I'm back from the vehicle builder who fits out response vans for police bomb squads. They need a tracked bomb disposal robot with an arm and a gripper. It drives up to a suspect object, looks at it, and carries it off or sets a disruptor against it, while the officer stays in cover. They would take 30 a year. It is a premium product, and reliability comes before price.

What the van and the work ask for:

- The bay is 1,450 mm long, 800 mm wide and 1,400 mm high. The van's weight budget leaves 375 kg for the robot.
- It must lift 20 kg ahead of the tracks with the arm fully out. The hand must reach 1.6 m beyond the tracks and 2.5 m up.
- If power fails, nothing may drop.
- It must grip parcels up to 250 mm wide and cylinders up to 170 mm across.
- It must drive at 2.5 km/h at least, climb ramps and stairs of 35°, and work for two hours.
- Three tools ride along, and the robot changes them itself down range.
- The squad's disruptor needs 24 V at up to 1 A and CAN on the arm.
- The operator wants to see the way ahead and behind, the whole scene, and the object in the hand.
- It works in rain and mud, and is hosed down afterwards.
- It charges in the van from a 24 V charger of 15 A, and must not be able to drive while it does.
- The stop button must kill the tracks and the arm but leave cameras and radio alive.

On our side, this is plate work, milling and turning. At this number we can pay for one simple mould and no more, and any gear beyond the simple ones has to be bought in.

The designer's answer:

**Twenty kilos, two metres out**

The hardest line in the brief is 20 kg at full reach. The load hangs about 2.1 m ahead of the front road wheel, so it tips the robot with 20 × 9.81 × 2.09 = 410 N m. I estimate that the outstretched arm adds about 400 N m. The hull has to outweigh that, which at first settled the batteries. A lithium pack of the same energy would save perhaps 60 kg, but those kilos sit 307 mm behind the tipping line and hold the hull down with 180 N m. So I took four 12 V, 60 Ah gel blocks, 86 kg in all, low in the hull. They break the weight budget, so they can't stay.

The hull is a welded aluminium box with 10 mm sides and a bent 6 mm belly. Most of it is laser-cut and bent plate; a milled 20 mm seat carries the turret, and a sawn, bevelled bar closes the deck's front edge.

**An arm that folds into the bay**

The upper arm is 750 mm long, and the forearm 600 mm from elbow to wrist. A fixed forearm of about 730 mm would just give the 1.6 m, but the folded robot would measure about 1,400 mm and leave the van 50. So the forearm telescopes by 390 mm, which gives 260 mm more reach from a shorter box and moves the hand straight in and out. It also runs beside the upper arm, 118 mm to the left. In line, the elbow would block the slide, and the arm could not fold flat.

The slide is an 80 × 80 × 4 mm aluminium tube. Bending hardly loads it; the 4 mm wall is there to hold M6 countersinks 3.4 mm deep. At full stroke the load and the gripper bend the slide with about 256 N m. An acetal block carries the tube's rear end, and horns on the block reach back through the bulkhead. They put 183 mm between the horns' tips and the front guide plugs, where the plain block would leave 119. The horns then carry 256 / 0.183 = 1.4 kN. The eight front plugs are threaded acetal, so wear is taken up with a pin key. A Tr20×4 screw drives the slide with 1,200 N. With friction of 0.2, the guides take about 600 N of that. The screw's lead angle of 4° locks it.

**Joints that hold without power**

| Axis | 20 kg alone | Rated |
|---|---|---|
| Shoulder | 417 N m | 1,000 N m |
| Elbow | 270 N m | 420 N m |
| Wrist | 75 N m | 145 N m |

With the arm's own weight, I estimate the shoulder at 840 N m and the elbow at about 400, close to its rating. Planetary or strain wave gears of that size would be costly, and only their brakes would hold them. I use worm stages behind bought gearmotors. At the shoulder, 88 N m × 34 × 0.445 efficiency gives 1,330 N m. The worms' lead angles are just under 5°, and greased friction of 0.1 gives 5.7°, so they lock at rest, though narrowly. Turret, shoulder, elbow and wrist therefore have brakes as well. The roll is a bought strain wave actuator with its own brake.

Hardened and ground worms go beyond our milling and turning, so these are bought. The wheels are bought in aluminium bronze with a throated rim, which bears along a line instead of at a point. Turret and elbow use the same worm, wheel, carrier and clutch.

A knock on the gripper has two metres of lever, so each arm wheel sits between two steel cones that slip. At the shoulder, a disc spring presses with 44 kN: 2 × 0.1 × 44,000 × 0.0437 / sin 15° = 1,490 N m, above the drive's peak of 1,300. That slip torque sizes what follows it. The hub's keyway sees about 220 MPa, four fifths of the yield strength of 6061, so the hub is 7075.

The turret runs on a bought crossed roller ring only 35 mm high, which keeps the shoulder low. Its drive gives 300 N m. I estimate that this swings the full load at full reach on a cross slope of about 15°, and no more.

**A hand for parcels and pipes**

One worm turns two wheels, and each works a parallelogram with 160 mm links, so the fingers stay parallel. The drive's 190 N m is shared by two jaws: 95 / 0.16 = 590 N of grip. Twenty kilos with their centre between the rubber pads then need a friction of only 0.17. The fingers open to 300 mm. The jaw motor lies between them, and without a brake it would let cylinders up to about 195 mm be gripped at their full diameter. Its brake is 16 mm long and takes 16 × 1.2 = 19 mm of that, which leaves about 175.

**Tracks we can build thirty times**

A moulded belt would need a large tool. I use a bought roller chain with lugs and screw 40 aluminium shoes to it on each side. Each shoe carries a bonded rubber pad. That makes 2,400 pads a year from one small mould, and a torn shoe is changed alone.

On 35° each drive needs 410 × 9.81 × sin 35° × 0.1216 / 2 = 140 N m plus rolling drag, against 180 rated. At 63 rpm the robot does 2.9 km/h.

Rigid wheels would throw the robot's weight onto one pair at every stone. Each of the eight wheels therefore has its own swing arm and spring, with 17 mm of travel. At the stop a spring is pressed by 20 mm and the wheel carries 20 × 100 × 86 / 75 = 2.3 kN. The wire is then near 900 MPa, so the springs have to be shot-peened and preset, which the model doesn't call for yet. The front idler slides back 8 mm against two polyurethane springs when it hits a kerb.

**Current, signals and tools**

The turret turns ±205°, so a cable through it would wind up. The bus passes turret and elbow through slip rings on hollow shafts, crosses the shoulder in a conduit loop, and rolls in a U above the telescope's tube. The arm's drives together would draw 55 A at rated torque; the controller holds them to 46 A, as the brakes and the disruptor's socket take up to 2.6 A more from the same 50 A breaker.

The isolator is a changeover switch. At CHARGE it joins the batteries to the charging socket alone, so the robot is dead. The stop button breaks the contactor's coil, which cuts the track and arm drives and the disruptor's socket only.

The three tool holders stand in a fan at the stern, each in the plane that the forearm takes at one turret angle, so docking needs no sideways move.

**Building and servicing it**

The hull is welded and painted first, then gets its running gear and electrics. The turret gear follows. The upper arm and the forearm's box are built on the bench; slide, wrist and gripper are added on the robot. The shoulder, turret and wrist worms are screwed in past their wheels, once the clutches are set. With the nose off, the battery pack of about 90 kg is unplugged, freed by two screws and drawn out on sliding strips with about 130 N. A stand level with the hull's floor must come with the robot and take the pack, which would otherwise drop on someone's feet; it isn't in the model yet. The lithium pack demanded below will weigh about 30 kg, but it too needs the stand. The elbow's drive and board are reached by taking off the upper arm's belly.

**Against the customer's list**

The model that follows still has the gel batteries, and no ballast. That change holds up its release, and so do the elbow's load and the limits for lifts, which have to be worked out.

- Bay: to be tested. I expect it to fold, clear of turret and tools, to about 1,300 mm long, 685 wide with the jaws closed, and 1,260 high at the mast's lamp.
- Mass: missed. I estimate 410 kg against 375, and the gel batteries are the main reason. A lithium pack and about 22 kg of ballast at the stern must replace them: 410 − 60 + 22 = 372 kg, and 22 × 9.81 × 0.85 = 183 N m for the lost 180. The 3 kg to spare rest on estimates, so weight, room for the ballast, charger and stairs need checking.
- 20 kg at full reach: by my estimate the shoulder's drive meets it, with 840 N m against 1,000. The elbow's isn't shown to: about 400 against 420 is too close for an estimate. The forearm's weight has to be worked out part by part, and if the elbow comes out above its rating, it needs a larger worm stage or a lighter forearm. Stability is to be tested. I expect the hull to pitch 1.3° on the level and 3° on a 5° down-slope. Over the stern, the track drives lie behind the last wheel and help the load to tip the robot, so I don't release full-reach lifts there. The controller must block them by turret angle and reach, but can't yet: the limits, also sideways, have to be worked out.
- Reach: met, at 1.86 m ahead against 1.6, and 2.81 m up against 2.5.
- Nothing drops: to be tested. Brakes hold the arm's joints. Vibration may loosen the slide's screw and the jaws' worm, so both their motors have brakes too. Even without friction, 1,200 N on the slide would turn its screw with only 1,200 × 0.004 / 2π = 0.76 N m, which is 0.11 N m behind the 7:1 gear, against the brake's 0.4.
- Grip: met for size, at 300 mm for parcels against 250, and about 175 mm for cylinders against 170. A heavy parcel whose centre lies ahead of the pads may tilt, and may overload the elbow at full reach. The manual has it gripped from above its centre, with the hand pointing down.
- Speed: met, at 2.9 km/h against 2.5.
- 35°: met for torque, at 140 N m against 180. The other 40 cover 2 × 40 / 0.1216 = 660 N of rolling drag, a fifth of the load on the tracks. Balance and grip on stairs are to be tested.
- Two hours: to be tested. 120 Ah allows 60 A on average at best, and less at that rate of discharge. Both tracks at their rated torque draw 124 A, which would empty the pack within an hour.
- Three tools: met for places; changing them by remote control is to be tested.
- Disruptor supply: to be tested. The arm camera and its lamp draw 1.9 A through a 3 A fuse. That would leave the socket 1.1 A, and a self-resetting fuse may hold less when it is warm. The socket therefore has its own 2 A breaker on the drives' supply, but the drives pull at its voltage, which has to be measured.
- Views: met with five cameras, but the front one turns with the turret, and the radio carries one picture at a time. With the turret turned, the mast's camera has to show the way ahead; whether a single picture is enough is a question for the buyer.
- Rain and hosing: to be tested. Hull, turret and arm covers have gaskets, but some screwed seams rely on sealant.
- Charging and stop button: met with the gel batteries. After a stop the camera heads can still turn. On the cameras' supply the disruptor's socket would stay live as well, so its breaker lies behind the contactor. The manual has the officer open the contactor by radio before anyone walks up; whether the firing unit then keeps a charge is to be checked.
- Reliability: not shown. The lives of worm stages, track chain and slip rings have to be worked out, then proved in an endurance run.
- Cost: not costed.

design.py (build123d, millimetres) builds the pieces and their assembly, and ends with product, the parts list, where each made piece names the folder of its shop programs. Its other words: bodies: what moves as one, the first standing still; joins: how the copies of a body hold; joints: a tree, each at 0 in the pose drawn; stops: copies that meet at the end of a range; loops: pins that close a linkage; couples: gears, screws, belts and cables; springs: their two ends; order: each copy with the way it comes from, and how far; show: about six seconds of the product at work; yearly: how many are made in a year; spec: the ratings, loads, sizes and flows of such a product; drives: what moves each axis; tools: tool points with their payload; harnesses: wires and cables with their ends, holds and runs, cut to length; tolerances: datums, sizes and fits that matter, by piece. Part 1 of 7:

FILE: design.py
"""Tracked bomb disposal robot: six-axis arm with telescope, parallel gripper, tool magazine and camera mast."""
import functools
import math
from collections import defaultdict, namedtuple
from contextlib import contextmanager

from build123d import *


# Each link is laid out in its side view: x to the rear, h upward, n toward the robot's left.
REAR, FRONT, UP, DOWN, LEFT, RIGHT = (1, 0, 0), (-1, 0, 0), (0, 1, 0), (0, -1, 0), (0, 0, 1), (0, 0, -1)
X, Y, Z = Vector(1, 0, 0), Vector(0, 1, 0), Vector(0, 0, 1)
SIDES = {"left": 1, "right": -1}
About = namedtuple("About", "x y r")  # an outline runs counter-clockwise round this centre

# Materials and finishes
ALU, ALU_SHEET, ALU_HARD = "aluminium 6061-T6", "aluminium 5052-H32", "aluminium 7075-T6"
STEEL, SHAFT_STEEL, WEAR_STEEL, STAINLESS = "structural steel S355", "alloy steel 42CrMo4", "wear steel 450 HB", "stainless steel 304"
BRONZE, ACETAL, EPDM = "phosphor bronze", "acetal (POM)", "rubber EPDM"
OLIVE, BLACK, GREY, DARK, YELLOW = "#39482b paint", "#17161a paint", "#6c7075 paint", "#3c3f44 paint", "#8a7a45 paint"  # dyed anodising too

# Fits and standard parts
BREAK = 0.5  # lead-in chamfer on turned edges and seats
EDGE_BREAK = 0.3  # cut edges that a hand meets are chamfered, tumbled or dressed by hand, and drawn square
PRESS, DOWEL_OVERSIZE, RUN, F8, WELD_PLAY = 0.02, 0.01, 0.05, 0.03, 0.3  # a press fit; m6; play of a running fit, of one reamed for a dowel, of a welded spigot
PITCH = {3: 0.5, 4: 0.7, 5: 0.8, 6: 1, 8: 1.25, 10: 1.5, 12: 1.75, 16: 2}  # ISO 261 coarse
CLEARANCE = {3: 3.4, 4: 4.5, 5: 5.5, 6: 6.6, 8: 9, 10: 11, 12: 13, 16: 16.5}  # ISO 273
CAP, BUTTON, SUNK = "ISO4762", "ISO7380", "ISO10642"  # A4-80, set with a sealing threadlocker, which is no piece here
CAP_HEAD = {3: (5.5, 2.5), 4: (7, 3), 5: (8.5, 4), 6: (10, 5), 8: (13, 6), 10: (16, 8), 12: (18, 10)}  # head, key
SMALL_KEY = {3: 2, 4: 2.5, 5: 3, 6: 4, 8: 5, 10: 6}
NUTS = {10: ("ISO7040", 16, 8.4, 3), 12: ("ISO4032", 18, 10.8, 0), 16: ("ISO7040", 24, 14.8, 4.8)}  # across flats, height, and that of the locking collar
BALL_SEAT = 0.01  # k5: more would take up a ball bearing's play
BALL, ANGULAR, TAPER = "sealed ball bearing", "angular contact ball bearing", "taper roller bearing"


class Bearing(namedtuple("Bearing", "bore outside width kind cup cone", defaults=[None, None])):  # cup and cone: the width of a ring that is narrower than the whole
    housing = property(lambda self: self.outside - PRESS * (1 if self.outside < 60 else 2))
    journal = property(lambda self: self.bore + (BALL_SEAT if self.kind != TAPER else PRESS if self.bore < 40 else 2 * PRESS))


BEARINGS = {
    "6002": Bearing(15, 32, 9, BALL), "6004": Bearing(20, 42, 12, BALL), "6204": Bearing(20, 47, 14, BALL),
    "7001": Bearing(12, 28, 8, ANGULAR), "30202": Bearing(15, 35, 11.75, TAPER, 10, 11),
    "32005": Bearing(25, 47, 15, TAPER, 11.5), "32006": Bearing(30, 55, 17, TAPER, 13), "32008": Bearing(40, 68, 19, TAPER, 14.5),
    "32010": Bearing(50, 80, 20, TAPER, 15.5), "32012": Bearing(60, 95, 23, TAPER, 17.5),
}
SHIM = 0.5  # each pair of taper roller bearings is set by a shim pack: worms to 0.03 of end play, joints to 0.03 of preload
WALL, WALL_BEND = 8, 12  # plates and bent bands of turret and arm; the bands' inside radius
SEAM_SCREW, SEAM_MARGIN = 4, 18
GLAND_THREAD, GLAND_PITCH, GLAND_HEIGHT, GLAND_FLATS = 16, 1.5, 18, 20  # EN 62444, M16 x 1.5
GLAND_ELBOW = (13.5, 28)  # the height and the reach of its outlet
GASKET_SHEET, GASKET, LIP_SQUEEZE = 2, 1.6, 0.6  # flat gaskets as cut and as squeezed; a seal's lip under its shaft's size
TIE_MOUNT = (16, 16, 6)

# Hull
HULL_HALF, HULL_SIDE, HULL_SKIN, HULL_BEND = 180, 10, 6, 10
INSIDE = HULL_HALF - HULL_SIDE
BELLY, DECK, BOW, STERN, NOSE_TIP, NOSE_TOP = 80, 372, -400, 540, -467, -397
FLOOR = BELLY + HULL_SKIN
BELLY_PATH = [(BOW + 6, BELLY), (494, BELLY), (STERN, 144), (STERN, DECK)]
NOSE_PATH = [(BOW, BELLY), (NOSE_TIP, 225), (NOSE_TIP, 302), (NOSE_TOP, DECK)]
NOSE_SKIN, NOSE_LAP, NOSE_DROP, NOSE_SCREWS_N = 5, 36, 5, range(-150, 151, 75)  # the nose laps under the belly, and ends below the deck
NOSE_SEAT = [(BOW + NOSE_LAP, BELLY), *NOSE_PATH[:3], (NOSE_TOP - NOSE_DROP, DECK - NOSE_DROP)]
BROW_REAR, BROW_BEVEL, BROW_HEIGHT = BOW + 10, 22, 25
BROW = [(BROW_REAR, DECK), (NOSE_TOP, DECK), (NOSE_TOP - BROW_BEVEL, DECK - BROW_BEVEL), (NOSE_TOP - BROW_BEVEL, DECK - BROW_HEIGHT), (BROW_REAR, DECK - BROW_HEIGHT)]
DRAINS_X = (-340, 420)  # in the battery bay and the motor bay
SEAT_END, SEAT_PLATE, FRAME_PLATE = 70, 20, 10
HATCH_X, HATCH_HALF, HATCH_PLATE = (140, 534), 170, 5
OPENING_X, OPENING_HALF = (162, 512), 148
HATCH_SCREWS = [(x, y) for x in (151, 275, 399, 523) for y in (-159, 159)] + [(151, -60), (151, 60), (523, -60), (523, 60)]
GRAB_X, GRAB_HALF, GRAB_HEIGHT, GRAB_BAR, GRAB_FOOT = -318, 160, 32, 15, 24
EYE_HEIGHT, EYE_N = 345, 150
DECK_SCREWS_X, DECK_SCREW_N, SIDE_SCREW_AT = (-380, -260, -190, -50, 30), 158, (-367, 334)  # they close the tapped holes for deck fittings
VENT_THREAD, VENT_AT = 40, (484, 95)  # the sealed hull breathes through nose and hatch

# Batteries and their tray
BATTERY_SIZE, BATTERY_COUNT, BATTERY_FRONT = (175, 278, 190), 4, -378  # EN 50342 size L3
BATTERY_REAR = BATTERY_FRONT + BATTERY_COUNT * BATTERY_SIZE[0]
POLE_X, POLE_Y, POLE_HEIGHT = -62, 90, 6
GAS_HOSE, GAS_N, GAS_RISE, GAS_ARM, GAS_OUTLET_AT, GAS_OUTLET_RISE = 6, 111, 7, 16, (275, -20), 14  # a hose leads the batteries' gas out of the hull
LINK_BAR, GLIDE_STRIP, BATTERY_PAD, RUNNER_N = (20, 6), (15, 1), 200, 110
TRAY_SHEET, TRAY_HALF, TRAY_RIM, TRAY_PLAY = 3, 142.5, 22, 0.5
TRAY_PATH = [(TRAY_PLAY - INSIDE, TRAY_RIM), (-TRAY_HALF, TRAY_RIM), (-TRAY_HALF, 0), (TRAY_HALF, 0), (TRAY_HALF, TRAY_RIM), (INSIDE - TRAY_PLAY, TRAY_RIM)]
TRAY_H = FLOOR + GLIDE_STRIP[1]
BATTERY_TOP = TRAY_H + TRAY_SHEET + BATTERY_SIZE[2]
RAIL_HEIGHT, RAIL_WIDTH, RAIL_PLATE, RAIL_X, RAIL_STEP = BATTERY_TOP + GLIDE_STRIP[1] + TRAY_PLAY, 50, 8, (115, 378), 400
TRAY_END, TRAY_LIP, PACK_LUG, PACK_SCREW_AT, HANDLE_H, HANDLE_HALF = 5, 60, (26, 40, 12), (157, 180), 200, 60
PACK_SOCKET, PACK_SOCKET_AT, PACK_SOCKET_HOLES, PACK_POLES = (80, 55, 25), (-40, 316), 28, 12  # SB175
SHELF_X, SHELF_HALF, SHELF_PLATE = (190, 378), 140, 6
SHELF_SCREWS_X, SHELF_SCREW_N = (202, 366), 130

# Running gear
TRACK_N, TRACK_WIDTH, TRACK_THICK = 282.5, 120, 20
WHEEL_D, WHEEL_WIDTH, WHEEL_PITCH, WHEEL_FIRST, WHEEL_CAP = 170, 104, 190, -335, 78
WHEEL_H = TRACK_THICK + WHEEL_D / 2
GROOVE, CAP_DEPTH = [(18.5, 14.5), (9, 21.5), (3.5, 25)], 10  # depth and half width over the chain's connecting link, its weld nuts and its lugs, which guide the track
WHEEL_HUB, HUB_FLANGE, HUB_CLIP_AT, HUB_SWELL = 55, (66, 3), 36, 0.6  # a knurled metal hub carries the bearings; the nylon may swell toward its circlip
CAP_LIP, CAP_BARB = (3.2, 7.3), 0.4  # a lip in the wheel snaps into a groove of the cap
ROLLER_AT, ROLLER_D, ROLLER_CAP = (85, 281), 88, 38
IDLER_AT, SPROCKET_AT = (-482, 240), (452, 175)  # round these the chain is 80 pitches long
CHAIN_PITCH, CHAIN_ROLLER, CHAIN_INNER, CHAIN_PLATE, CHAIN_HEIGHT = 31.75, 10.16, 9.6, 2.5, 15  # ISO 1275 C210A
CHAIN_PIN, CHAIN_LIFT = (5.08, 20.5), 11  # the lift: from a shoe's running face to the chain's pitch line
SPROCKET_TEETH, TOOTH_RING = 24, 8
SPROCKET_R = CHAIN_PITCH / 2 / math.tan(math.pi / SPROCKET_TEETH) + CHAIN_LIFT
HUB_D, HUB_FACE, HUB_TOP, HUB_WELL, DRUM_BORE, DRUM_CIRCLE, DRUM_SCREWS = 184, 22.5, 60, 84, 132, 160, 6
LUG_LENGTH, LUG_REACH, LUG_NUT, SHOE_SCREWS = 25, 24, 4, [(0, -16), (0, 16)]  # K1 attachments
SHOE_LENGTH, SHOE_PLATE, SHOE_START = 60, 5, 2.35  # the start: in shoes, from where the track runs onto the sprocket
PAD_BASE, GROUSER_WIDTH, PAD_HOLE = 6, 19, 12
DRIVE_MOTOR_D, DRIVE_LENGTH, DRIVE_FLANGE, DRIVE_CIRCLE, DRIVE_SCREWS, REDUCER_D = 138, 155, 174, 156, 6, 120
OUTPUT_D, OUTPUT_CIRCLE, OUTPUT_SCREWS, OUTPUT_PILOT = 80, 63, 10, 40

# Suspension: each swing arm presses its own spring against a post on the hull
BOGIES = [WHEEL_FIRST + WHEEL_PITCH / 2, WHEEL_FIRST + 5 * WHEEL_PITCH / 2]
PIVOT_SPREAD, PIVOT_H, PIVOT_D, BUSH_D, PIVOT_FLANGE, STUD_LENGTH = 24, 130, 20, 25, (46, 10), 32
SWING_HUB, SWING_SPIGOT, END_FLOAT = 38, 32, 0.15
SWING_N, SWING_PLATE, SWING_TRAVEL = 214, 12, 13  # 17 at the wheel; the robot's weight takes a tenth of it, and the stop is met at five times that weight
SWING_AXLE = (WHEEL_PITCH / 2 - PIVOT_SPREAD, WHEEL_H - PIVOT_H)
STOP_REACH, STOP_ANGLE = 42, math.degrees(math.atan2(*SWING_AXLE[::-1])) + SWING_TRAVEL / 2
STOP_PIN, STOP_PLAY, STOP_BOSS, AXLE_SPIGOT = 12, 1, 32, 25  # the play lies on either side of the pin
EAR_X, EAR_H, TONGUE = 57, 75, 17
SPRING_D, SPRING_WIRE, SPRING_COILS, SPRING_FREE = 34, 6, 6, 79  # 100 N/mm
SPRING_POST, SPRING_SEAT, SPRING_PEG = 36, 8, (20, 40)
SPRING_H, SPRING_OUT = PIVOT_H + EAR_H, SWING_N + SWING_PLATE / 2 - HULL_HALF
SPRING_LENGTH = PIVOT_SPREAD + EAR_X - SPRING_SEAT / 2
CIRCLIPS = {55: (52, 2, 64), 20: (19, 1.2, 26), 15: (14.3, 1, 20)}  # DIN 471: groove, thickness, outside

# Track tensioner: the track pulls the idler's carrier back against two rubber springs, and the nuts behind these set its tension
TENSION_X, TENSION_HALF, TENSION_PLATE, TENSION_FOOT, TENSION_STEP = (-362, -266), 46, 30, 20, -326
TENSION_SCREWS_X = (-310, -282)
ROD_SPREAD, ROD_OUT, ROD_LENGTH, ROD_DEPTH = 36, 19, 210, 20
CARRIER_EARS, CARRIER_TAIL, CARRIER_HALF, GUIDES_X = (-40, -22), 108, 17, (36, 78)  # from the idler's axis
GUIDE_D, GLIDE_PLATE, CARRIER_PLAY, RECOIL, TAKE_UP = 16, 2, 0.1, 8, 12
BUFFER_D, BUFFER_FREE, BUFFER_LENGTH, BUFFER_WASHER = 32, 40, 37, 3  # 1.1 kN each as set

# What the hull carries inside
AMPLIFIER_AT, AMPLIFIER_SIZE, AMPLIFIER_HOLES = (455, 300), (140, 70, 30), 128
ISOLATOR_AT, REAR_CAMERA_H, CAMERA_HOLES = (STERN, 312, 0), 225, 116

# Worm stages. rim: the wheel's outside diameter; worm: its pitch diameter; span: between its bearings; box: the carrier's section;
# hand: the end of the carrier that takes the gearmotor; pilot: the length of the gearmotor's spigot with its shim
# Teeth, bearings and clutches are packed with a polyglycol worm gear grease, NLGI 1 (friction 0.1), which is no piece here
Stage = namedtuple("Stage", "module teeth face rim worm cut bearing span box hand pilot screw screw_at")
LARGE = Stage(4, 34, 36, 146, 46, 56, "32006", 70, 76, 1, 16, 6, 31)  # shoulder
MEDIUM = Stage(3, 40, 28, 129, 36, 48, "32005", 66, 68, -1, 16, 6, 27)  # turret and elbow
SMALL = Stage(2, 30, 18, 65, 24, 30, "30202", 40.5, 40, 1, 13, 4, 16.5)  # wrist
JAWS = SMALL._replace(face=14, pilot=9)
BACKLASH, TAIL, END_WALL, MOTOR_FLANGE = 0.1, 16, 8, 8  # backlash in modules
WINDOW_OVERRUN, WINDOW_INSET = 5.5, 2.5  # a carrier's window, past the span and inside the worm's bore: it leaves a land of 1.5 where that bore meets the wheel's
ANVIL_BORE, END_CAP = 40, 7  # through this bore an anvil backs the far inner ring while the medium worm is pressed in; a cap then shuts it

# Slip clutches: a disc spring presses two steel cones into the wheel, and the cones sit on a hexagon of the shaft. They are sized for greased faces.
# corners: the diameter that the hexagon is milled from; cone: the diameter at the wheel's face; half: from the wheel's middle to either cone's back; disc: the spring's thickness; spring: its fitted height
Clutch = namedtuple("Clutch", "thread flats corners cone half disc spring nut nut_d")
LARGE_CLUTCH = Clutch(50, 52, 59, 92, 26, 6, 6.7, 11, 70)  # DIN 981 nut KM10; 44 kN, slips at 1500 N m
MEDIUM_CLUTCH = Clutch(45, 46, 49, 80, 22, 5, 5.9, 10, 65)  # KM9; 24 kN, 700 N m
SMALL_CLUTCH = Clutch(25, 26, 29.5, 42, 12.5, 5, 5.55, 7, 38)  # KM5; 15 kN, 230 N m
CONE_ANGLE, CONE_GAP, CLUTCH_PITCH = 15, 1, 1.5  # the gap lets a cone follow its wear
ENCODER_D, ENCODER_HEIGHT, ENCODER_FLANGE, ENCODER_CIRCLE, ENCODER_BORE = 64, 16, 104, 94, 30
ENCODER_RING_D, ENCODER_RING_CIRCLE, ENCODER_GAP, ENCODER_SOCKET = 138, 120, 0.5, 10
CABLE_BORE, TRUNK_D = 20, 9.2
SLIP_D, SLIP_HEIGHT, SLIP_HUB, SLIP_STUB, SLIP_PILLAR = 84, 26, 42, 10, 30  # slip rings on the ends of kingpin and elbow shaft carry the bus, so that no cable is twisted
SLIP_AT = ENCODER_HEIGHT + SLIP_STUB
TURRET_DOWEL, CARRIER_DOWELS, CARRIER_DOWELS_AT = (10, 45), (-32, 40), 29  # hardened dowels locate the cheeks, and take the shoulder worm's thrust

# Slewing ring and kingpin
SLEW_X = -105
RING_BORE, RING_D, RING_HEIGHT, RING_PITCH, RING_ROLLER = 160, 295, 35, 227.5, 10
RING_INNER_CIRCLE, RING_OUTER_CIRCLE, RING_SCREWS, RING_SINK = 184, 270, 12, 10.8
RING_PILOT, RING_RELIEF, RING_SPACER, SPACER_D, SPACER_PLAY = 2, 4, 7, 210, 0.15  # recesses in deck and turret base centre the ring and its spacer
KINGPIN_PILOT, KINGPIN_FLANGE, KINGPIN_CIRCLE, KINGPIN_D = 50, 100, 80, 56
SOLE_PLATE, SOLE_SCREWS = 10, [(-78, 22), (78, 22), (84, 76), (84, 102)]
SLEW_DOWEL, SLEW_DOWEL_HOLE, SOLE_DOWELS = (8, 20), 10.4, [(-62, 36), (62, 36)]  # two dowels each hold kingpin and sole plate until the clutch slips

# Turret
BASE_H, BASE_PLATE = DECK + RING_HEIGHT + RING_SPACER - 2 * RING_PILOT, 20
TURRET_FLOOR = BASE_H + BASE_PLATE
SLEW_H = TURRET_FLOOR + SOLE_PLATE + MEDIUM.box / 2
SHOULDER_AT, LOBE_R = (-305, 668), 82
TURRET_FRONT, TURRET_REAR, CHIN = -258, 46, SHOULDER_AT[1] - LOBE_R
HOOD_PATH = [(TURRET_REAR, 600), (-24, 727), About(*SHOULDER_AT, LOBE_R), (TURRET_FRONT + WALL / 2, CHIN)]
SLOT_HALF, CHEEK, TURRET_HALF, COVER_SHEET = 62, 32, 179, 4
CHEEK_OUT = SLOT_HALF + CHEEK
ARCH_X, ARCH_TOP = (-180, 10), 524  # the cheeks stand astride the slewing gear
CHEEK_WINDOW = (-54, 4), (544, 578)  # for the wiring
POST_WIDTH, POST_TOP, POST_DOWEL_H, SLOT_SHEET = 26, 580, 497, 5
POSTS_X = (TURRET_FRONT + WALL + POST_WIDTH / 2, TURRET_REAR - WALL - POST_WIDTH / 2)
POST_SCREWS_H, POST_FEET, WALL_SCREWS_H, WALL_SCREW_N = (475, 520, 562), (-40, 0, 40), (460, 490), 20
REAR_WALL_TOP, FRONT_CAMERA_H = 596, 532
CHIN_CORNER, CHIN_PROFILE, CHIN_GASKET, SILL_HALF = 5.5, 7.5, 6.4, SLOT_HALF - 0.3  # a gasket on the front wall, as sold and as squeezed, fills the cheeks' round corners
SEAL_WIDTH, HUB_BOSS, HUB_BORE, SHAFT_COLLAR = 5, 75, 61, 10
SHOULDER_KEY, HUB_KEYWAY = (18, 11, 70), HUB_BORE / 2 + 4.4  # DIN 6885 A
NIPPLE_ANGLE, NIPPLE_DEPTH, NIPPLE_LENGTH = 86, 8, 30
SERVICE_PLUG_AT, SERVICE_PLUG_D, LANYARD_SCREW_AT = (-26, 601), 38, (2, 593)
RADIO_END, RADIO_HALF, RADIO_TOP, RADIO_FEET = 132, 106, 562, 50
RADIO_PATH = [(RADIO_END, TURRET_FLOOR), (RADIO_END, RADIO_TOP), (TURRET_REAR, RADIO_TOP)]
RADIO_SIZE, RADIO_AT = (110, 70, 28), (TURRET_REAR, 476, 0)
AERIAL_AT, AERIAL_LENGTH = (98, RADIO_TOP, 84), 165

# The arm's links, and its pose: shoulder from upright, elbow above straight, wrist below straight, jaw links from straight ahead
UPPER_ARM, FOREARM, STROKE, ELBOW_RISE, WRIST_DROP = 750, 600, 390, 40, 27  # rise and drop: from the telescope's axis
SHOULDER_POSE, ELBOW_POSE, WRIST_POSE, JAW_POSE = 97, 16.5, 21, 26

# Upper arm, from the shoulder
ARM_HALF, ROOT_R, ELBOW_R, ELBOW_AT, WORM_TILT = 42, 72, 74, (-UPPER_ARM, 0), 15
ARM_ROOM = ARM_HALF - WALL
ARM_OUTLINE = [About(0, 0, ROOT_R), (-630, 42, WALL_BEND), About(*ELBOW_AT, ELBOW_R), (-791, -136, WALL_BEND + WALL), (-575, -78, WALL_BEND)]
HUB_CIRCLE, HUB_SCREWS, ARM_SEAM = 112, 8, 160
ROOT_LAP, ROOT_PLAY, ROOT_SCREWS, ARM_DRAIN = 35, 0.5, [(17, -10), (17, 10)], 14  # back and belly lie on gaskets in rebates of the hub
BUMPERS_X, BUMPERS_N, ARM_BOARD_AT, LOOP_ENTRY, ARM_GLAND = (-234, -272, -310), 15, (-250, 0), (-105, -20), (-400, -10)
NEAR_CUP, NEAR_FLANGE, NEAR_CIRCLE, ELBOW_SEAL = 90, 122, 107, (50, 68, 7)
FAR_CUP, FAR_FLANGE, FAR_CIRCLE, FAR_TOP, CAP_D, CAP_TOP = 84, 132, 118, 68, 112, 138
ELBOW_FLANGE, ELBOW_CIRCLE, ELBOW_BOLTS, ELBOW_DOWELS, ELBOW_PILOT, ELBOW_FACE = 96, 74, (-35, -8, 19), (55,), 30, 61  # bolts and dowels by their angles

# Forearm, from the telescope's axis below the elbow
BOX_HALF, BOX_BOTTOM, BOX_TOP, BOX_FRONT, BOX_REAR, HUMP_TOP, INNER_PLATE = 42, -50, 68, -358, 234, 165, 15
FOREARM_N = ELBOW_FACE + INNER_PLATE + BOX_HALF
FLOOR_PATH = [(BOX_FRONT, BOX_BOTTOM), (174, BOX_BOTTOM), (BOX_REAR, 78), (BOX_REAR, HUMP_TOP - WALL)]
HUMP_FOOT, HUMP_CORNER = (-133, BOX_TOP), (-78, HUMP_TOP)
BOX_SEAM, ROOF_SCREWS_X, POD_COVERS = 110, (-345, -290, -240, -190, -60, 110, 190), 2  # the pod covers the last two
BULKHEAD_X, BULKHEAD_PLATE, BULKHEAD_SCREWS_H = 140, 20, (-22, 80, 130)
TUBE, TUBE_WALL = 80, 4  # precision drawn, to 0.15 across the flats inside and out
COLLAR_LENGTH, COLLAR_SCREWS_H, COLLAR_PLAY, WIPER_PLATE = 22, (-30, 10, 50), 1, 3
WIPER_SPACER = 9  # rings in the wiper set its squeeze, so that the collar's screws clamp metal on metal
WEAR_PLUG, WEAR_PLUGS_N, WEAR_PLUGS_H = 10, 27, (-11, 27)  # threaded plugs, set to the tube as it comes and again as they wear
SLIDE_LENGTH, PLUG_LENGTH, SLIDE_PLAY, PLUG_PLAY = 22, 50, 0.2, 0.2
HORN_N, HORN_STEPS = 33, [(42, -8), (64, 36)]
LEAD_D, LEAD_PITCH, LEAD_LENGTH, NUT_BODY, NUT_FLANGE, NUT_CIRCLE = 20, 4, 485, 32, 54, 43  # Tr20x4
SPUR_MODULE, PINION_TEETH, IDLER_TEETH, SPUR_FACE, PINION_BORE, PINION_KEY, PINION_KEYWAY = 1.5, 28, 40, 10, 12, 4, 7.8  # DIN 6885 A
SPUR_CENTRES, TELESCOPE_CIRCLE = SPUR_MODULE * (PINION_TEETH + IDLER_TEETH) / 2, 42
PINION_HUB, MOTOR_COLLAR, PINION_WASHER = 18, (15, 4), 3  # a screw in the motor's shaft clamps the pinion and a spacer against its collar
CHANNEL_WIDTH, CHANNEL_DEPTH, CHANNEL_GRIP, CHANNEL_TOP = 16, 12, 80, 136  # the bus rises from the elbow shaft in the inner plate
CHANNEL_COVER, CHANNEL_SHEET, CHANNEL_RECESS = 39, 2, 2.2  # a sunk cover keeps it from the slide
CHANNEL_SCREWS = [(x, ELBOW_RISE + h) for x in (-13.5, 13.5) for h in (-13.5, 13.5)]
ROLLING_N, TUBE_SLOT, ROOF_GLAND_X = 26, (28, 56), -165  # the bus rolls in a U above the tube
POD_OUTLINE = [(-43, BOX_BOTTOM + 10), (167, BOX_BOTTOM + 10), (BOX_REAR - 10, 81), (BOX_REAR - 10, HUMP_TOP - 10), (130, HUMP_TOP - 10), (-43, 50)]
POD_DEPTH, POD_FLOOR, POD_WALL, POD_PLUG, POD_BOARD_AT, POD_PASSAGE = 52, 4, 9, (163, 24), (50, 10), (96, 100)
MOUNT_X, MOUNT_H, MOUNT_PLATE, MOUNT_LEG, MOUNT_NOTCH = (-210, -46), (-28, 46), 12, 28, 8
TOP_RAIL_X, TOP_RAIL_N = (-352, -200), 22
ACCESSORY_SOCKET_H, POD_LANYARD_SCREW = 140, (142, 6)
CLIP_SCREWS, ARM_CLIP_SCREWS = [(-234, -4), (-220, -4)], [(-375, 21), (-80, -2)]  # they close the tapped holes for the cable clips of accessories

# Wrist, from its axis
HEAD_HALF, HEAD_R, HEAD_POCKET, POCKET_FLOOR, LID_PLATE, LID_CIRCLE = 40, 43, 68, -26, 5, 77
HEAD_REAR, TONGUE_LENGTH, TONGUE_INNER = 45, 44, 23
HEAD_SCREWS, SENSOR_ANCHORS, SENSOR_ENTRY = [(57, 48), (78, 48)], [(57, 6), (78, 6)], (104, 6)
SHAFT_HEX, SHAFT_STUB, YOKE_N, YOKE_PLATE = 17, 19.1, 41, 8
ROLL_WALL_AT, ROLL_WALL, ROLL_WALL_D, YOKE_SCREWS_H = 72, 12, 100, (-16, 16)
ROLL_D, ROLL_LENGTH, ROLL_BOSS, ROLL_CIRCLE, ROLL_FLANGE = 80, 45, 54, 68, 70
PALM_PILOT, PALM_DOWEL = (31.5, 2), (22, 0)
WRIST_SENSOR_HOLES, SENSOR_PLATE, WRIST_GLAND_X = 42, 4, -425
WRIST_SOCKETS, WRIST_SOCKET_DROP = {"loop": (84, (18, 9.6, 9)), "sensor": (101, (6.9, 6.9, 6)), "bus": (118, (18, 9.6, 9))}, 23  # under the gearmotor: from its flange, and each mouth's sizes
WRIST_HATCH_X, WRIST_WINDOW, WRIST_HATCH = -449, (70, 50), (94, 68, 3)  # they are plugged through the tube's underside once the head is in
WRIST_HATCH_SCREWS = [(x, n) for x in (-41, 41) for n in (-26, 26)]
TUBE_TIES = {"under slot": (6, 20), "in tube": (-380, -20)}  # they keep the bus off the lead screw

# Gripper, along its axis from the wrist
PALM_AT = ROLL_WALL_AT + ROLL_WALL + ROLL_LENGTH + 3
PALM_WALL, PALM_HALF, PALM_SCREWS = 14, 70, [(x, y) for x in (-28, 28) for y in (-11, 11)]
JAW_PIVOT_AT, GUIDE_OFFSET, LINK_LENGTH, LINK_PLATE, JAW_DOWEL = PALM_AT + 50, (-22, 36), 160, 6, 18
JAW_HUB, JAW_HUB_HALF, GUARD_D, GUARD_PLAY, GUARD_SCREW_Y = 46, 9, 70, 0.2, 14
TRUNNION, TRUNNION_SLOT = 20, 20.6  # a drive link's eye is a slot toward its dowel: the flanks take the torque, the length the scatter of their distance
JAW_SHUT, JAW_OPEN = -2, 64.5
JAW_MOTOR_D, JAW_MOTOR_LENGTH, JAW_BRAKE, GRIPPER_NOSE, GRIPPER_NOSE_HALF = 50, 44, 16, 110, 23  # the flat gearmotor and its brake lie behind the nose, 21 behind the fingertips at full opening
GUIDE_BORE = 8.1  # pressed into its links, the sleeve closes by 0.04 and keeps 0.05 of play on its pin
GRIPPER_PLATE, GRIPPER_PLATE_SCREWS = 5, (-60, -14, 14, 60)
FINGER_LENGTH, FINGER_HEIGHT, FINGER_PAD, PAD_FROM = 62, 30, 3, 16
TOOL_PINS_X, TOOL_PIN = (28, 48), 8  # holes in each finger take the pins on a tool's grip

# Cable loop over the shoulder
LOOP_N, LOOP_START, LOOP_POST_X, LOOP_POST_HEIGHT, LOOP_POST_N, LOOP_D = 52.5, (-18, -51), -142, 72, 82, 14.5
LOOP_EYE, LOOP_BUSH, LOOP_POST_TOP = (-26, LOOP_POST_HEIGHT), (13.5, 16), LOOP_POST_HEIGHT + 16
SADDLE_PATH, SADDLE_WIDTH, SADDLE_SHEET, SADDLE_SCREWS = [(-12, 0), (24, 0), (92, -20)], 26, 3, [(x, 22) for x in (-5, 5)]
LOOP_POST_SCREWS, LOOP_ELBOW_TURN = [(0, -5), (0, 5)], 30

# Mast and camera heads
MAST_N, MAST_TUBE, MAST_WALL, MAST_FOOT, MAST_TOP, MAST_CAP = -95, 60, 4, 250, 948, 6
MAST_X, MAST_BOLTS, MAST_SLEEVE, MAST_GLAND_H, STERN_GLAND = STERN + MAST_TUBE / 2, (275, 345), 18, 767, (225, MAST_N)
SOCKET_D, SOCKET_HEIGHT, KNOB_H, STEM_D, STEM_DEPTH, STEM_PASSAGE, STALK_X = 58, 66, 36, 40, 45, 26, 131
STEM_KEY_H, STEM_KEYWAY = 28, (5.1, 3.5, 12)  # a screw's tip clocks the stem; the keyway's width, depth and length
SOCKET_SCREW_H, YOKE_COVER_RIM, YOKE_SEAM, TILT_CAP, YOKE_BOSS = 11, 7, 1, 30, (20, 9)  # the boss's diameter and height
HEAD_NECK, HEAD_BLOCK, TILT_H, HEAD_LENGTH, HEAD_WIDTH, HEAD_ARM = 46, 96, 168, 54, 100, 34
CAMERA_D, CAMERA_LENGTH, CAMERA_Y, LAMP_SIZE, LAMP_X = 58, 132, 18, (72, 56, 40), -24
ARM_CAMERA_TILT = 27
GRIPPER_CAMERA, GRIPPER_CAMERA_AT, GRIPPER_CAMERA_BACK, GRIPPER_CAMERA_LIFT, DRIVING_CAMERA = (68, 62, 36), 16, 18, 8, (104, 54, 26)

# Tool magazine: three holders stand in a fan, each in the plane that the forearm takes at one angle of the turret
BEAM_X, BEAM_H, BEAM_WIDTH = (180, 505), (346, 386), 25
BEAM_SCREWS, MAGAZINE_SCREWS_X = [(225, 356), (470, 356)], (372, 440)
MAGAZINE_PLATE, HOLDER_ANGLES, HOLDER_R, HOLDER_LENGTH, HOLDER_HALF = 10, (-36, -11, 14), 528, 132, 24
HOLDER_HIGH, HOLDER_SLOPE, GUIDE_LENGTH, GUIDE_SECTION, GUIDE_SCREWS = 262, 43, 212, (20, 10), (30, 150)
GUIDE_START, GUIDE_LUGS, CATCH_AT, HOLDER_STOP = -18, (70, 125), 125, (14, 12, 8)  # the stop stands below and above the guides
CLEVIS_X, CLEVIS, PIN_N, PIN_H, PIN_D = (225, 305), (20, 30, 10), 215, 17, 10

# Electrics
PANEL_HOLE, STOP_BUTTON_AT = 22.3, (488, -100)  # IEC 60947-5-1
BOARD_SIZE, CONTROLLER_SIZE, BOARD_THICK, BOARD_MARGIN, STANDOFF = (96, 64), (110, 80), 1.6, 4.5, 6
BOARD_HOLES = [(s * (BOARD_SIZE[0] / 2 - BOARD_MARGIN), t * (BOARD_SIZE[1] / 2 - BOARD_MARGIN)) for s in (-1, 1) for t in (-1, 1)]
CONTROLLER_HOLES = [(s * (CONTROLLER_SIZE[0] / 2 - BOARD_MARGIN), t * (CONTROLLER_SIZE[1] / 2 - BOARD_MARGIN)) for s in (-1, 1) for t in (-1, 1)]
MOTOR_SOCKET_AT, MOTOR_SOCKET_PEGS = (0, -22.6), (8.02, -3.175)  # Mega-Fit header
TURRET_BOARDS = [(-106, 582), (-106, 670)]
CONTROLLER_AT = (255, 0)  # on the shelf
CONTACTOR_SIZE, FUSE_SIZE, FUSE_BOX_SIZE = (48, 44, 34), (22, 22, 22), (112, 44, 26)
ON_SHELF = {"Contactor": ((320, 112), 0, CONTACTOR_SIZE), "Fuse box": ((350, 0), 90, FUSE_BOX_SIZE)}  # place, turn, size
CONTACTOR_STUDS, FUSE_STUD, ISOLATOR_DEPTH, LUG_ROOM = 13, 28, HULL_SKIN + 34, 2
ISOLATOR_STUDS = {"battery": (-14, 0), "on": (14, 0), "charge": (0, -19)}
FUSE_BOX_WAYS = {"left": (-28, -11), "isolator": (-7, -11), "minus": (7, -11), "right": (28, -11), "controller": (-27.5, 11), "to contactor": (-5, 11), "from contactor": (8, 11), "charger": (28, 11), "charge": (49, -11)}
CHARGE_SOCKET_AT, CHARGE_SOCKET_DEPTH, WRIST_FUSES_AT, WRIST_FUSES_SIZE = (345, 60), 28, (-20, 6), (40, 20, 16)
BREAKER_AT, BREAKER_SIZE = (-198, 688), (44, 30, 20)
AMPLIFIER_SOCKETS = {"bus": ((-12, 0), (10, 6)), "feedback": ((10, 0), (10, 7))}  # place and mouth
AMPLIFIER_TERMINALS, TERMINAL_PITCH = {"supply": (-36, 0), "motor": (34, 0)}, 14

# Wiring: the nets on each kind of plug from pin 1 on, and each net's wire with its amps while the motors give their rated torque
CAN, VIDEO, NEXT, CAMERA = ["CANH", "CANL"], ["VID_P", "VID_N"], ["NEXT_P", "NEXT_N"], ["CAM_P", "CAM_N"]  # twisted pairs; a board switches its own camera or the next board onto its video pair
ARM_BUS = ["VM"] * 6 + ["V24", *CAN] + ["GND"] * 7  # a video pair follows, as on the next three
WRIST_BUS, UNIT_BUS, MAST_BUS = ["VW", "GND", "VC", *CAN], ["AUX", "GND", *CAN], ["MAST", "GND", *CAN]
SUPPLY_PINS, CAN_PINS = ["VM"] * 6 + ["V24"] + ["GND"] * 7, [*CAN, "GND"]
MOTOR_PINS, ENCODER_PINS = ["MOTOR_A", "MOTOR_B", "VB", "BRAKE"], ["+3V3", "GND", "SSI_CLOCK", "SSI_DATA"]
STOP_PINS, COIL_PINS = ["AUX", "STOP"], ["STOP", "COIL"]
COLOURS = {"VM": "red", "GND": "black", "V24": "orange", "CANH": "yellow", "CANL": "green", "MOTOR_A": "red", "MOTOR_B": "blue", "VB": "orange", "BRAKE": "violet",
           "+3V3": "brown", "SSI_CLOCK": "grey", "SSI_DATA": "pink", "STOP": "yellow", "COIL": "blue", "MID": "blue", "FUSED": "red", "AUX": "orange", "MAST": "orange", "VW": "red", "VC": "orange", "VA": "red", "VS": "red", "CHARGE": "red", "CHARGED": "red",
           **{net: colour for pair in (VIDEO, NEXT, CAMERA) for net, colour in zip(pair, ("white", "blue"))}}
# All Mini-Fit plugs and headers have Plus HCS contacts: 13 A alone, 8.5 A with 18 loaded
FEED_WIRES = {"VM": ("AWG16 PTFE", 8.3), "GND": ("AWG16 PTFE", 7.6), "V24": ("AWG16 PTFE", 3)}  # the whole 50 A of the arm's breaker, up to the turret
ARM_WIRES = {"VM": ("AWG18 PTFE", 6.7), "GND": ("AWG18 PTFE", 6.1), "V24": ("AWG18 PTFE", 3)}  # the whole 40 A of the breaker in the turret
FOREARM_WIRES = {"VM": ("AWG18 PTFE", 3), "GND": ("AWG18 PTFE", 2.9), "V24": ("AWG18 PTFE", 2)}
WRIST_WIRES = {**dict.fromkeys(("VW", "GND"), ("AWG16 PTFE", 8.8)), "VC": ("AWG24 PTFE", 0.5), "VS": ("AWG24 PTFE", 1)}  # wrist and jaws at once
HAND_WIRES = dict.fromkeys(("VW", "GND"), ("AWG16 PTFE", 6.2))
CHARGE_WIRES = dict.fromkeys(("CHARGE", "GND"), ("4 mm2 silicone", 15))
MOTOR_AMPS, MOTOR_WIRE, BRAKE_WIRE = {"Turret": 9.4, "Shoulder": 18, "Elbow": 12.5, "Telescope": 6.3}, "AWG14 silicone", ("AWG16 PTFE", 0.4)
SENSOR_WIRE, SIGNAL_WIRE, BATTERY_WIRE, TRACK_WIRE = ("AWG26 PTFE", 0.1), ("AWG24 PTFE", 0.5), ("25 mm2 silicone", 125), ("25 mm2 silicone", 62)
PAIR = {"kind": "2x0.14 screened twisted pair robot cable", "d": 2.6}  # the screen is earthed at the end toward the hull
CUT_LENGTHS = {  # the free lengths of each harness, in the order of its runs
    "Series link": [225, 230], "Pack plus": [305], "Pack minus": [215, 365], "Isolator to box": [185], "Contactor feed": [135], "Motor rail": [116],
    "Mains": [155, 355, 495, 475], "Controller supply": [75], "Charging lead": [230], "Contactor coil": [105], "Stop button": [280], "Left track supply": [170],
    "Left track motor": [135], "Left track feedback": [210], "Left track bus": [255], "Right track supply": [170], "Right track motor": [135],
    "Right track feedback": [210], "Right track bus": [255], "Rear camera": [355], "Mast camera": [275, 740, 355], "Slewing bus": [170, 52, 330], "Turret bus": [145],
    "Turret jumper": [95, 75, 75], "Turret motor": [150], "Turret encoder": [275], "Shoulder motor": [160, 250], "Shoulder encoder": [100, 120], "Front camera": [280],
    "Radio": [330], "Aerial lead": [130], "Shoulder bus": [325, 290, 550, 185], "Elbow motor": [95, 145], "Upper arm bus": [170, 195, 435, 116, 25], "Elbow bus": [200, 110, 225],
    "Telescope motor": [345], "Telescope encoder": [310], "Arm camera": [60, 120, 160], "Telescope bus": [52, 75, 355, 140, 54, 305, 90, 394, 125, 310], "Wrist sensor": [135],
    "Wrist loop": [110, 270], "Gripper camera": [85], "Jaws motor": [160], "Mast lamp": [45], "Arm lamp": [45], "Charge link": [225],
    "Gas link 1": [150], "Gas link 2": [150], "Gas link 3": [150], "Gas hose": [205],
}


# Features
PIECES, _in_work = {}, []


def piece(name, entry):
    """Lists the piece that the function below builds."""
    PIECES[name] = entry

    def enlist(build):
        @functools.cache
        @functools.wraps(build)
        def once():
            _in_work.append(once)
            shape = build()
            _in_work.pop()
            return shape
        once.title, once.entry, once.features = name, entry, defaultdict(list)
        return once
    return enlist


def made(name, material, finish, **more):
    return piece(name, {"folder": name.lower().replace(" ", "_"), "material": material, "finish": finish, **more})


def bought(name, what, finish, grams=None, material="steel", **more):
    return piece(name, {"bought": what, "finish": finish, "material": material, **({"grams": grams} if grams else {}), **more})


def thread(start, end, d, pitch=None, male=False):
    """Lists a thread of the piece in work."""
    _in_work[-1].entry.setdefault("threads", []).append({"male": male, "d": d, "pitch": pitch or PITCH[d], "from": listed(start), "to": listed(end)})


def note(kind, *sizes):
    """Keeps the sizes of a feature of the piece in work, for its programs."""
    if _in_work:
        _in_work[-1].features[kind].append(sizes)


def listed(vector):
    return [round(v, 5) for v in Vector(vector)]


def polar(r, angle, centre=(0, 0)):
    return centre[0] + r * math.cos(math.radians(angle)), centre[1] + r * math.sin(math.radians(angle))


def ring_of(d, count, start=0, centre=(0, 0)):
    return [polar(d / 2, start + 360 * k / count, centre) for k in range(count)]


def grid(xs, ys):
    return [(x, y) for x in xs for y in ys]


def both(v, middle=0):
    return middle - v, middle + v


def spot(point, out=Z, x=None):
    """A place whose z axis points along out."""
    out = Vector(out).normalized()
    return Location(Plane(Vector(point), Vector(x) if x is not None else (X if abs(out.X) < 1e-9 else Z.cross(out)), out))


def top(points, z):
    return [spot((x, y, z)) for x, y in points]


def under(points, z=0):
    return [spot((x, y, z), -Z) for x, y in points]


def facing(out, points):
    return [spot(p, out) for p in points]


def tangent(a, b):
    """Start, end and heading of the straight from circle a to circle b."""
    heading = math.atan2(b[1] - a[1], b[0] - a[0]) - math.asin((b[2] - a[2]) / math.dist(a[:2], b[:2]))
    return (*((c[0] + c[2] * math.sin(heading), c[1] - c[2] * math.cos(heading)) for c in (a, b)), heading)


def straights(path, closed=False, radius=lambda turn: 0):
    """The straights of a path of corners (x, y), rounded corners (x, y, r) and About arcs, and the circle before each."""
    circles = [tuple(p) if isinstance(p, About) else (*p[:2], 0) for p in path]
    between = lambda: [tangent(a, b) for a, b in zip(circles, circles[1:] + circles[:closed])]
    lines = between()
    for k in range(not closed, len(path) - (not closed)):
        if not isinstance(path[k], About):
            turn = (lines[k][2] - lines[k - 1][2] + math.pi) % math.tau - math.pi
            r = math.copysign(path[k][2] if len(path[k]) > 2 else radius(turn), turn)
            circles[k] = (*polar(r / math.cos(turn / 2), math.degrees(lines[k - 1][2] + turn / 2) + 90, path[k]), r)
    return between(), circles


def inward(point, heading, by):
    return polar(by, math.degrees(heading) + 90, point)


def beside(path, by):
    """An open path of corners, moved to its left."""
    headings = [heading for _, _, heading in straights(path)[0]]
    turns = [(a, (b - a + math.pi) % math.tau - math.pi) for a, b in zip(headings[:1] + headings, headings + headings[-1:])]
    return [inward(p, heading + turn / 2, by / math.cos(turn / 2)) for p, (heading, turn) in zip(path, turns)]


def trace(lines, closed, inset=0):
    """Edges along the straights, and the arcs between them."""
    ends = [(Vector(inward(a, h, inset)), Vector(inward(b, h, inset))) for a, b, h in lines]
    arcs = [Edge.make_tangent_arc(b, b - a, c) for (a, b), (c, _) in zip(ends, ends[1:] + ends[:closed]) if (c - b).length > 1e-6]
    return [Edge.make_line(a, b) for a, b in ends] + arcs


def prism(path, start, end, mode=Mode.ADD):
    """Extrudes a closed outline from one height to another."""
    face = Face(Wire.combine(trace(straights(path, True)[0], True))[0])
    extrude(Pos(0, 0, start) * face, end - start, dir=Z, mode=mode)


def bent(path, thickness, radius):
    return straights(path, radius=lambda turn: radius + thickness * (turn > 0))


def band(path, width, thickness=WALL, radius=WALL_BEND):
    """A bent strip that lies to the left of its path, from z = 0 to its width."""
    note("band", path, width, thickness, radius)
    lines = bent(path, thickness, radius)[0]
    ends = [Edge.make_line(p, inward(p, h, thickness)) for p, h in ((lines[0][0], lines[0][2]), lines[-1][1:])]
    extrude(Face(Wire.combine(trace(lines, False) + trace(lines, False, thickness) + ends)[0]), width, dir=Z)


def along(a, b, share):
    return tuple(u + (v - u) * share for u, v in zip(a, b))


def seam(path, step):
    """Screw places in the edge of a band: spread over each straight, and one in the middle of a rolled part."""
    lines, circles = bent(path, WALL, WALL_BEND)
    points = []
    for k, (a, b, heading) in enumerate(lines):
        length = math.dist(a, b)
        gaps = round((length - 2 * SEAM_MARGIN) / step + 0.2)
        shares = [(SEAM_MARGIN + (length - 2 * SEAM_MARGIN) * i / gaps) / length for i in range(gaps + 1)] if gaps > 0 else [0.5]
        points += [inward(along(a, b, s), heading, WALL / 2) for s in shares]
        if isinstance(path[k], About):
            points.append(polar(path[k].r - WALL / 2, math.degrees(heading - (heading - lines[k - 1][2]) % math.tau / 2) - 90, path[k]))
    return points


def block(xs, ys, zs, corner=0, mode=Mode.ADD):
    (x0, x1), (y0, y1) = sorted(xs), sorted(ys)
    prism([(x0, y0, corner), (x1, y0, corner), (x1, y1, corner), (x0, y1, corner)], *sorted(zs), mode)


def turned(profile, places=(Location(),), lead_in=BREAK, mode=Mode.ADD):
    """Revolves a counter-clockwise profile of (diameter, z) about z, with its square outer corners chamfered."""
    corners, points = [Vector(d / 2, 0, z) for d, z in profile], []
    for before, here, after in zip(corners[-1:] + corners, corners, corners[1:] + corners[:1]):
        come, go = here - before, after - here
        outer = lead_in and here.X > 0 and come.cross(go).Y < 0 and abs(come.dot(go)) < 1e-9 and min(come.length, go.length) > 2.5 * lead_in
        points += [here - come.normalized() * lead_in, here + go.normalized() * lead_in] if outer else [here]
    note("turned", [(p.X, p.Z) for p in points], places, mode)
    with Locations(*places):
        add(Solid.revolve(Face(Wire.make_polygon(points)), 360, Axis.Z), mode=mode)


def steps(start, *lengths, bore=0):
    """The profile of a shaft that starts at z = start; each step is (diameter, z of its end)."""
    profile = [(bore, start)]
    for d, end in lengths:
        profile += [(d, profile[-1][1]), (d, end)]
    return profile + [(bore, profile[-1][1])]


def rod(d, start, end, places=(Location(),), bore=0, lead_in=BREAK, mode=Mode.ADD):
    turned(steps(start, (d, end), bore=bore), places, lead_in * (mode == Mode.ADD), mode)


def hexagon(flats, start, end, mode=Mode.ADD):
    prism(ring_of(flats / math.cos(math.pi / 6), 6), start, end, mode)


def two_flats(flats, d, start, end):
    """Cuts two flats on a shaft."""
    for s in both(1):
        block(both(d), (s * flats / 2, s * d), (start, end), mode=Mode.SUBTRACT)


def six_flats(flats, d, start, end):
    """Cuts a hexagon on a shaft."""
    with Locations((0, 0, (start + end) / 2)), PolarLocations((flats + d) / 2, 6, 30):
        Box(d, d, end - start, mode=Mode.SUBTRACT)


def double_d(d, flats, start, end):
    """Cuts a hole with two flats."""
    with BuildSketch(Plane.XY.offset(start)) as hole:
        Circle(d / 2)
        Rectangle(d, flats, mode=Mode.INTERSECT)
    extrude(hole.sketch, end - start, mode=Mode.SUBTRACT)


def recess(spots, *profile, kind="drilled", pitch=None):
    """Cuts holes of a profile of (diameter, depth)."""
    note("holes", kind, spots, profile, pitch)
    turned([(0, 0), *((d, -depth) for d, depth in profile), *([(0, -profile[-1][1])] if profile[-1][0] else [])], spots, 0, Mode.SUBTRACT)


def drilled(spots, d, depth):
    recess(spots, (d, 0), (d, depth))


def reamed(spots, d, depth):
    recess(spots, (d, 0), (d, depth), kind="fit")


def dowel_holes(spots, d, depth, through=False):
    """Reamed under size, so that the dowel is pressed."""
    recess(spots, (d - PRESS, 0), (d - PRESS, depth), *([] if through else [(0, depth + 0.3 * d)]), kind="fit")


def seat(spots, d, depth):
    recess(spots, (d + 2 * BREAK, 0), (d, BREAK), (d, depth), kind="fit")


def clear(spots, size, depth):
    drilled(spots, CLEARANCE[size], depth)


def countersunk(spots, size, depth):
    recess(spots, (2.24 * size, 0), (CLEARANCE[size], (2.24 * size - CLEARANCE[size]) / 2), (CLEARANCE[size], depth), kind="countersunk")  # ISO 10642


def counterbored(spots, size, depth, sink):
    head = CAP_HEAD[size][0] + 1.5
    recess(spots, (head, 0), (head, sink), (CLEARANCE[size], sink), (CLEARANCE[size], depth), kind="counterbored")


def tapped(spots, size, depth, through=False, pitch=None):
    """Tapped holes; a blind one has its core drilled three pitches deeper."""
    pitch = pitch or PITCH[size]
    core, floor = size - pitch, depth + 3 * pitch
    recess(spots, (size, 0), (size, depth), *([] if through else [(core, depth), (core, floor), (0, floor + 0.3 * core)]), kind="tapped", pitch=pitch)
    for s in spots:
        thread(s.position, (s * Pos(0, 0, -depth)).position, size, pitch)


def gland_holes(spots, depth):
    tapped(spots, GLAND_THREAD, depth, True, GLAND_PITCH)


def lathe_piece(profile, lead_in=BREAK):
    with BuildPart() as part:
        turned(profile, lead_in=lead_in)
    return part.part

# Standard parts
@functools.cache
def make_screw(kind, d, length):
    tip = [(0, -length), (0.8 * d, -length), (d, 0.1 * d - length)]
    with BuildPart() as screw:
        if kind == CAP:
            (head, key), height = CAP_HEAD[d], d
            turned(tip + [(d, 0), (head, 0), (head, 0.9 * d), (0.9 * head, d), (0, d)], lead_in=0)
        elif kind == BUTTON:
            head, key, height = (1.9 if d < 6 else 1.75) * d, SMALL_KEY[d], 0.55 * d
            turned(tip + [(d, 0), (head, 0), (head, 0.15 * height), (0.8 * head, 0.62 * height), (0.48 * head, height), (0, height)], lead_in=0)
        else:
            key, height = SMALL_KEY[d], 0
            turned(tip + [(d, -0.62 * d), (2.24 * d, 0), (0, 0)], lead_in=0)
        hexagon(key, height - 0.45 * d, height, Mode.SUBTRACT)
    return screw.part


@functools.cache
def make_nut(d):
    _, flats, height, collar = NUTS[d]
    with BuildPart() as nut:
        hexagon(flats, 0, height)
        turned([(d, 0), (flats, 0), (1.2 * flats, 0.12 * height), (1.2 * flats, 0.88 * height), (flats, height), (d, height)], lead_in=0, mode=Mode.INTERSECT)
        if collar:
            turned([(d, height), (0.94 * flats, height), (0.8 * flats, height + collar), (d, height + collar)], lead_in=0)
    return nut.part


@functools.cache
def make_dowel(d, length):
    return lathe_piece(steps(0, (d + DOWEL_OVERSIZE, length)), d / 10)  # ISO 2338 and ISO 8734


@functools.cache
def make_shim(bore, outside):
    return lathe_piece(steps(0, (outside - 0.2, SHIM), bore=bore + 0.2), 0)


def raceway(code, gap):
    """The line between a bearing's rings; the rolling elements are drawn as a ridge on the inner ring."""
    bore, outside, width, kind, cup, cone = BEARINGS[code]
    d = lambda share: bore + share * (outside - bore) + gap
    if kind == TAPER:
        track = lambda share: (d(0.55 + 0.27 * share), share * cup)
        return [track(0), track(1)] if gap else [(d(0.35), width - (cone or width)), (d(0.35), 0.2 * cup), track(0.2), track(0.95), (d(0.55), 0.95 * cup), (d(0.55), width)]
    return [(d(0.42), 0), (d(0.42), 0.25 * width), (d(0.7), 0.5 * width), (d(0.42), 0.75 * width), (d(0.42), width)]


@functools.cache
def make_inner_ring(code):
    b, outside = BEARINGS[code], raceway(code, 0)
    return lathe_piece([(b.bore, outside[0][1]), *outside, (b.bore, b.width)], 0.3)


@functools.cache
def make_outer_ring(code):
    b = BEARINGS[code]
    return lathe_piece([(b.outside, 0), (b.outside, b.cup or b.width), *raceway(code, 0.1)[::-1]], 0.3)


@bought("Tie mount", "bonded cable tie mount 16 x 16", "black plastic", 1, "PA6")
def make_tie_mount():
    length, width, height = TIE_MOUNT
    with BuildPart() as mount:
        block(both(length / 2), both(width / 2), (0, 2), 3)
        block(both(5), both(3), (0, height))
        block(both(2.75), both(3), (2, 4), mode=Mode.SUBTRACT)
    return mount.part


def gland_for(cable):
    with BuildPart() as gland:
        turned([(0, -6), (GLAND_THREAD, -6), (GLAND_THREAD, 0), (18, 0), (18, GLAND_HEIGHT - 3), (14, GLAND_HEIGHT), (0, GLAND_HEIGHT)])
        hexagon(GLAND_FLATS, 0, 4)
        hexagon(GLAND_FLATS, 7, 14)
        drilled(top([(0, 0)], GLAND_HEIGHT), cable, GLAND_HEIGHT + 6)
        thread((0, 0, 0), (0, 0, -6), GLAND_THREAD, GLAND_PITCH, True)
    return gland.part


@bought("Cable gland", "brass cable gland M16 x 1.5, cable 7 to 11 mm, IP68", "nickel", 26, "brass")
def make_cable_gland():
    return gland_for(10.4)


@bought("Small cable gland", "brass cable gland M16 x 1.5 with reducing seal, cable 4 to 8 mm, IP68", "nickel", 26, "brass")
def make_small_cable_gland():
    return gland_for(6.8)


@bought("Elbow gland", "90 degree brass cable gland M16 x 1.5, cable 5 to 10 mm, IP68", "nickel", 45, "brass")
def make_elbow_gland():  # the cable leaves along x
    rise, reach = GLAND_ELBOW
    with BuildPart() as gland:
        turned(steps(-6, (GLAND_THREAD, 0), (21, rise + 9)))
        turned(steps(0, (15, reach - 10), (18, reach)), [spot((0, 0, rise), X)])
        drilled(under([(0, 0)], -6), 13, rise + 12)
        recess([spot((reach, 0, rise), X)], (7.4, 0), (7.4, 6), (12, 8), (12, reach))
        thread((0, 0, 0), (0, 0, -6), GLAND_THREAD, GLAND_PITCH, True)
    return gland.part


@bought("Drain valve", "one-way drain plug M16 x 1.5 with umbrella valve, IP67", "blackened steel", 14, "stainless steel")
def make_drain_valve():
    with BuildPart() as valve:
        rod(GLAND_THREAD, -6, 1)
        hexagon(GLAND_FLATS, 0, 5)
        recess(under([(0, 0)], -6), (11, 0), (11, 9), (6, 9), (6, 11))
        thread((0, 0, 0), (0, 0, -6), GLAND_THREAD, GLAND_PITCH, True)
    return valve.part


@bought("Conduit gland", "straight conduit fitting M16 x 1.5", "nickel", 22, "brass")
def make_conduit_gland():
    return gland_for(LOOP_D - 0.5)


# Hull
def nose_spots(lift, where):
    """The nose's screws in the sides, the belly or the brow, lifted off the hull."""
    lines = bent(NOSE_SEAT, GASKET, HULL_BEND - GASKET)[0]
    rows = {"sides": ((1, 0.1), (1, 0.85), (2, 0.5), (3, 0.2), (3, 0.8)), "belly": ((0, 0.4),), "brow": ((3, 0.89),)}[where]
    return [(inward(along(*lines[k][:2], share), lines[k][2], lift), inward((0, 0), lines[k][2], 1)) for k, share in rows]


def nose_screws(lift, *wheres, middle=HULL_HALF):
    return [spot((*p, middle + n), out) for where in wheres for p, out in nose_spots(lift, where) for n in (both(HULL_HALF - HULL_SIDE / 2) if where == "sides" else NOSE_SCREWS_N)]


def pivots():
    """Each swing arm's pivot, and whether the arm trails (1) or leads (-1)."""
    return [((x + s * PIVOT_SPREAD, PIVOT_H), s) for x in BOGIES for s in both(1)]


def stop_pins():
    u, v = polar(STOP_REACH, STOP_ANGLE)
    return [(x + s * u, h + v) for (x, h), s in pivots()]


@made("Hull side", ALU_SHEET, OLIVE)
def make_hull_side():
    t = HULL_SIDE
    with BuildPart() as side:
        prism([*((*p, HULL_BEND + HULL_SKIN) for p in BELLY_PATH[1:3]), BELLY_PATH[3], NOSE_PATH[3], *((*p, HULL_BEND - GASKET) for p in NOSE_PATH[2::-1])], 0, t)
        drilled(top([SPROCKET_AT], t), DRIVE_MOTOR_D + 0.6, t)
        tapped(top(ring_of(DRIVE_CIRCLE, DRIVE_SCREWS, 0, SPROCKET_AT) + BEAM_SCREWS, t), 8, t, True)
        clear(top([p for p, _ in pivots()] + [ROLLER_AT] + grid(BOGIES, [SPRING_H]), t), 16, t)
        drilled(top(stop_pins(), t), STOP_PIN, t)
        tapped(top(grid([*TENSION_SCREWS_X, *(IDLER_AT[0] + x for x in GUIDES_X)], IDLER_AT[1:]), t), 10, t, True)
        tapped(top(grid(both(AMPLIFIER_HOLES / 2, AMPLIFIER_AT[0]), [AMPLIFIER_AT[1]]), t), 5, t, True)
        tapped(top([SIDE_SCREW_AT], t), 6, t, True)
        tapped([spot((*p, t / 2), out) for p, out in nose_spots(0, "sides")], 5, 12)
    return side.part


@made("Hull belly", ALU_SHEET, OLIVE)
def make_hull_belly():
    stern = lambda points: facing(REAR, [(STERN, h, n + INSIDE) for h, n in points])
    with BuildPart() as belly:
        band(BELLY_PATH, 2 * INSIDE, HULL_SKIN, HULL_BEND)
        clear(stern(grid([EYE_HEIGHT], both(EYE_N)) + grid(MAST_BOLTS, [MAST_N])), 10, HULL_SKIN)
        drilled(stern([ISOLATOR_AT[1:], CHARGE_SOCKET_AT, (REAR_CAMERA_H, 0)]), PANEL_HOLE, HULL_SKIN)
        tapped(stern(grid([REAR_CAMERA_H], both(CAMERA_HOLES / 2))), 5, HULL_SKIN, True)
        gland_holes(stern([STERN_GLAND]) + facing(DOWN, [(x, BELLY, INSIDE) for x in DRAINS_X]), HULL_SKIN)
        tapped(nose_screws(0, "belly", middle=INSIDE), 5, HULL_SKIN, True)
    return belly.part


@made("Hull brow", ALU, OLIVE)
def make_hull_brow():  # its bevel is the land for the nose's upper edge
    with BuildPart() as brow:
        prism(BROW, *both(INSIDE))
        tapped(nose_screws(0, "brow", middle=0), 5, 11)
    return brow.part


@made("Hull nose", ALU_SHEET, OLIVE)
def make_hull_nose():
    with BuildPart() as nose:
        band(beside(NOSE_SEAT, GASKET), 2 * HULL_HALF, NOSE_SKIN, HULL_BEND)
        clear(nose_screws(GASKET + NOSE_SKIN, "sides", "brow"), 5, NOSE_SKIN)
        countersunk(nose_screws(GASKET + NOSE_SKIN, "belly"), 5, NOSE_SKIN)
        drilled([nose_vent()], VENT_THREAD + 0.5, NOSE_SKIN)
        gland_holes([gas_outlet_seat()], NOSE_SKIN)
    return nose.part
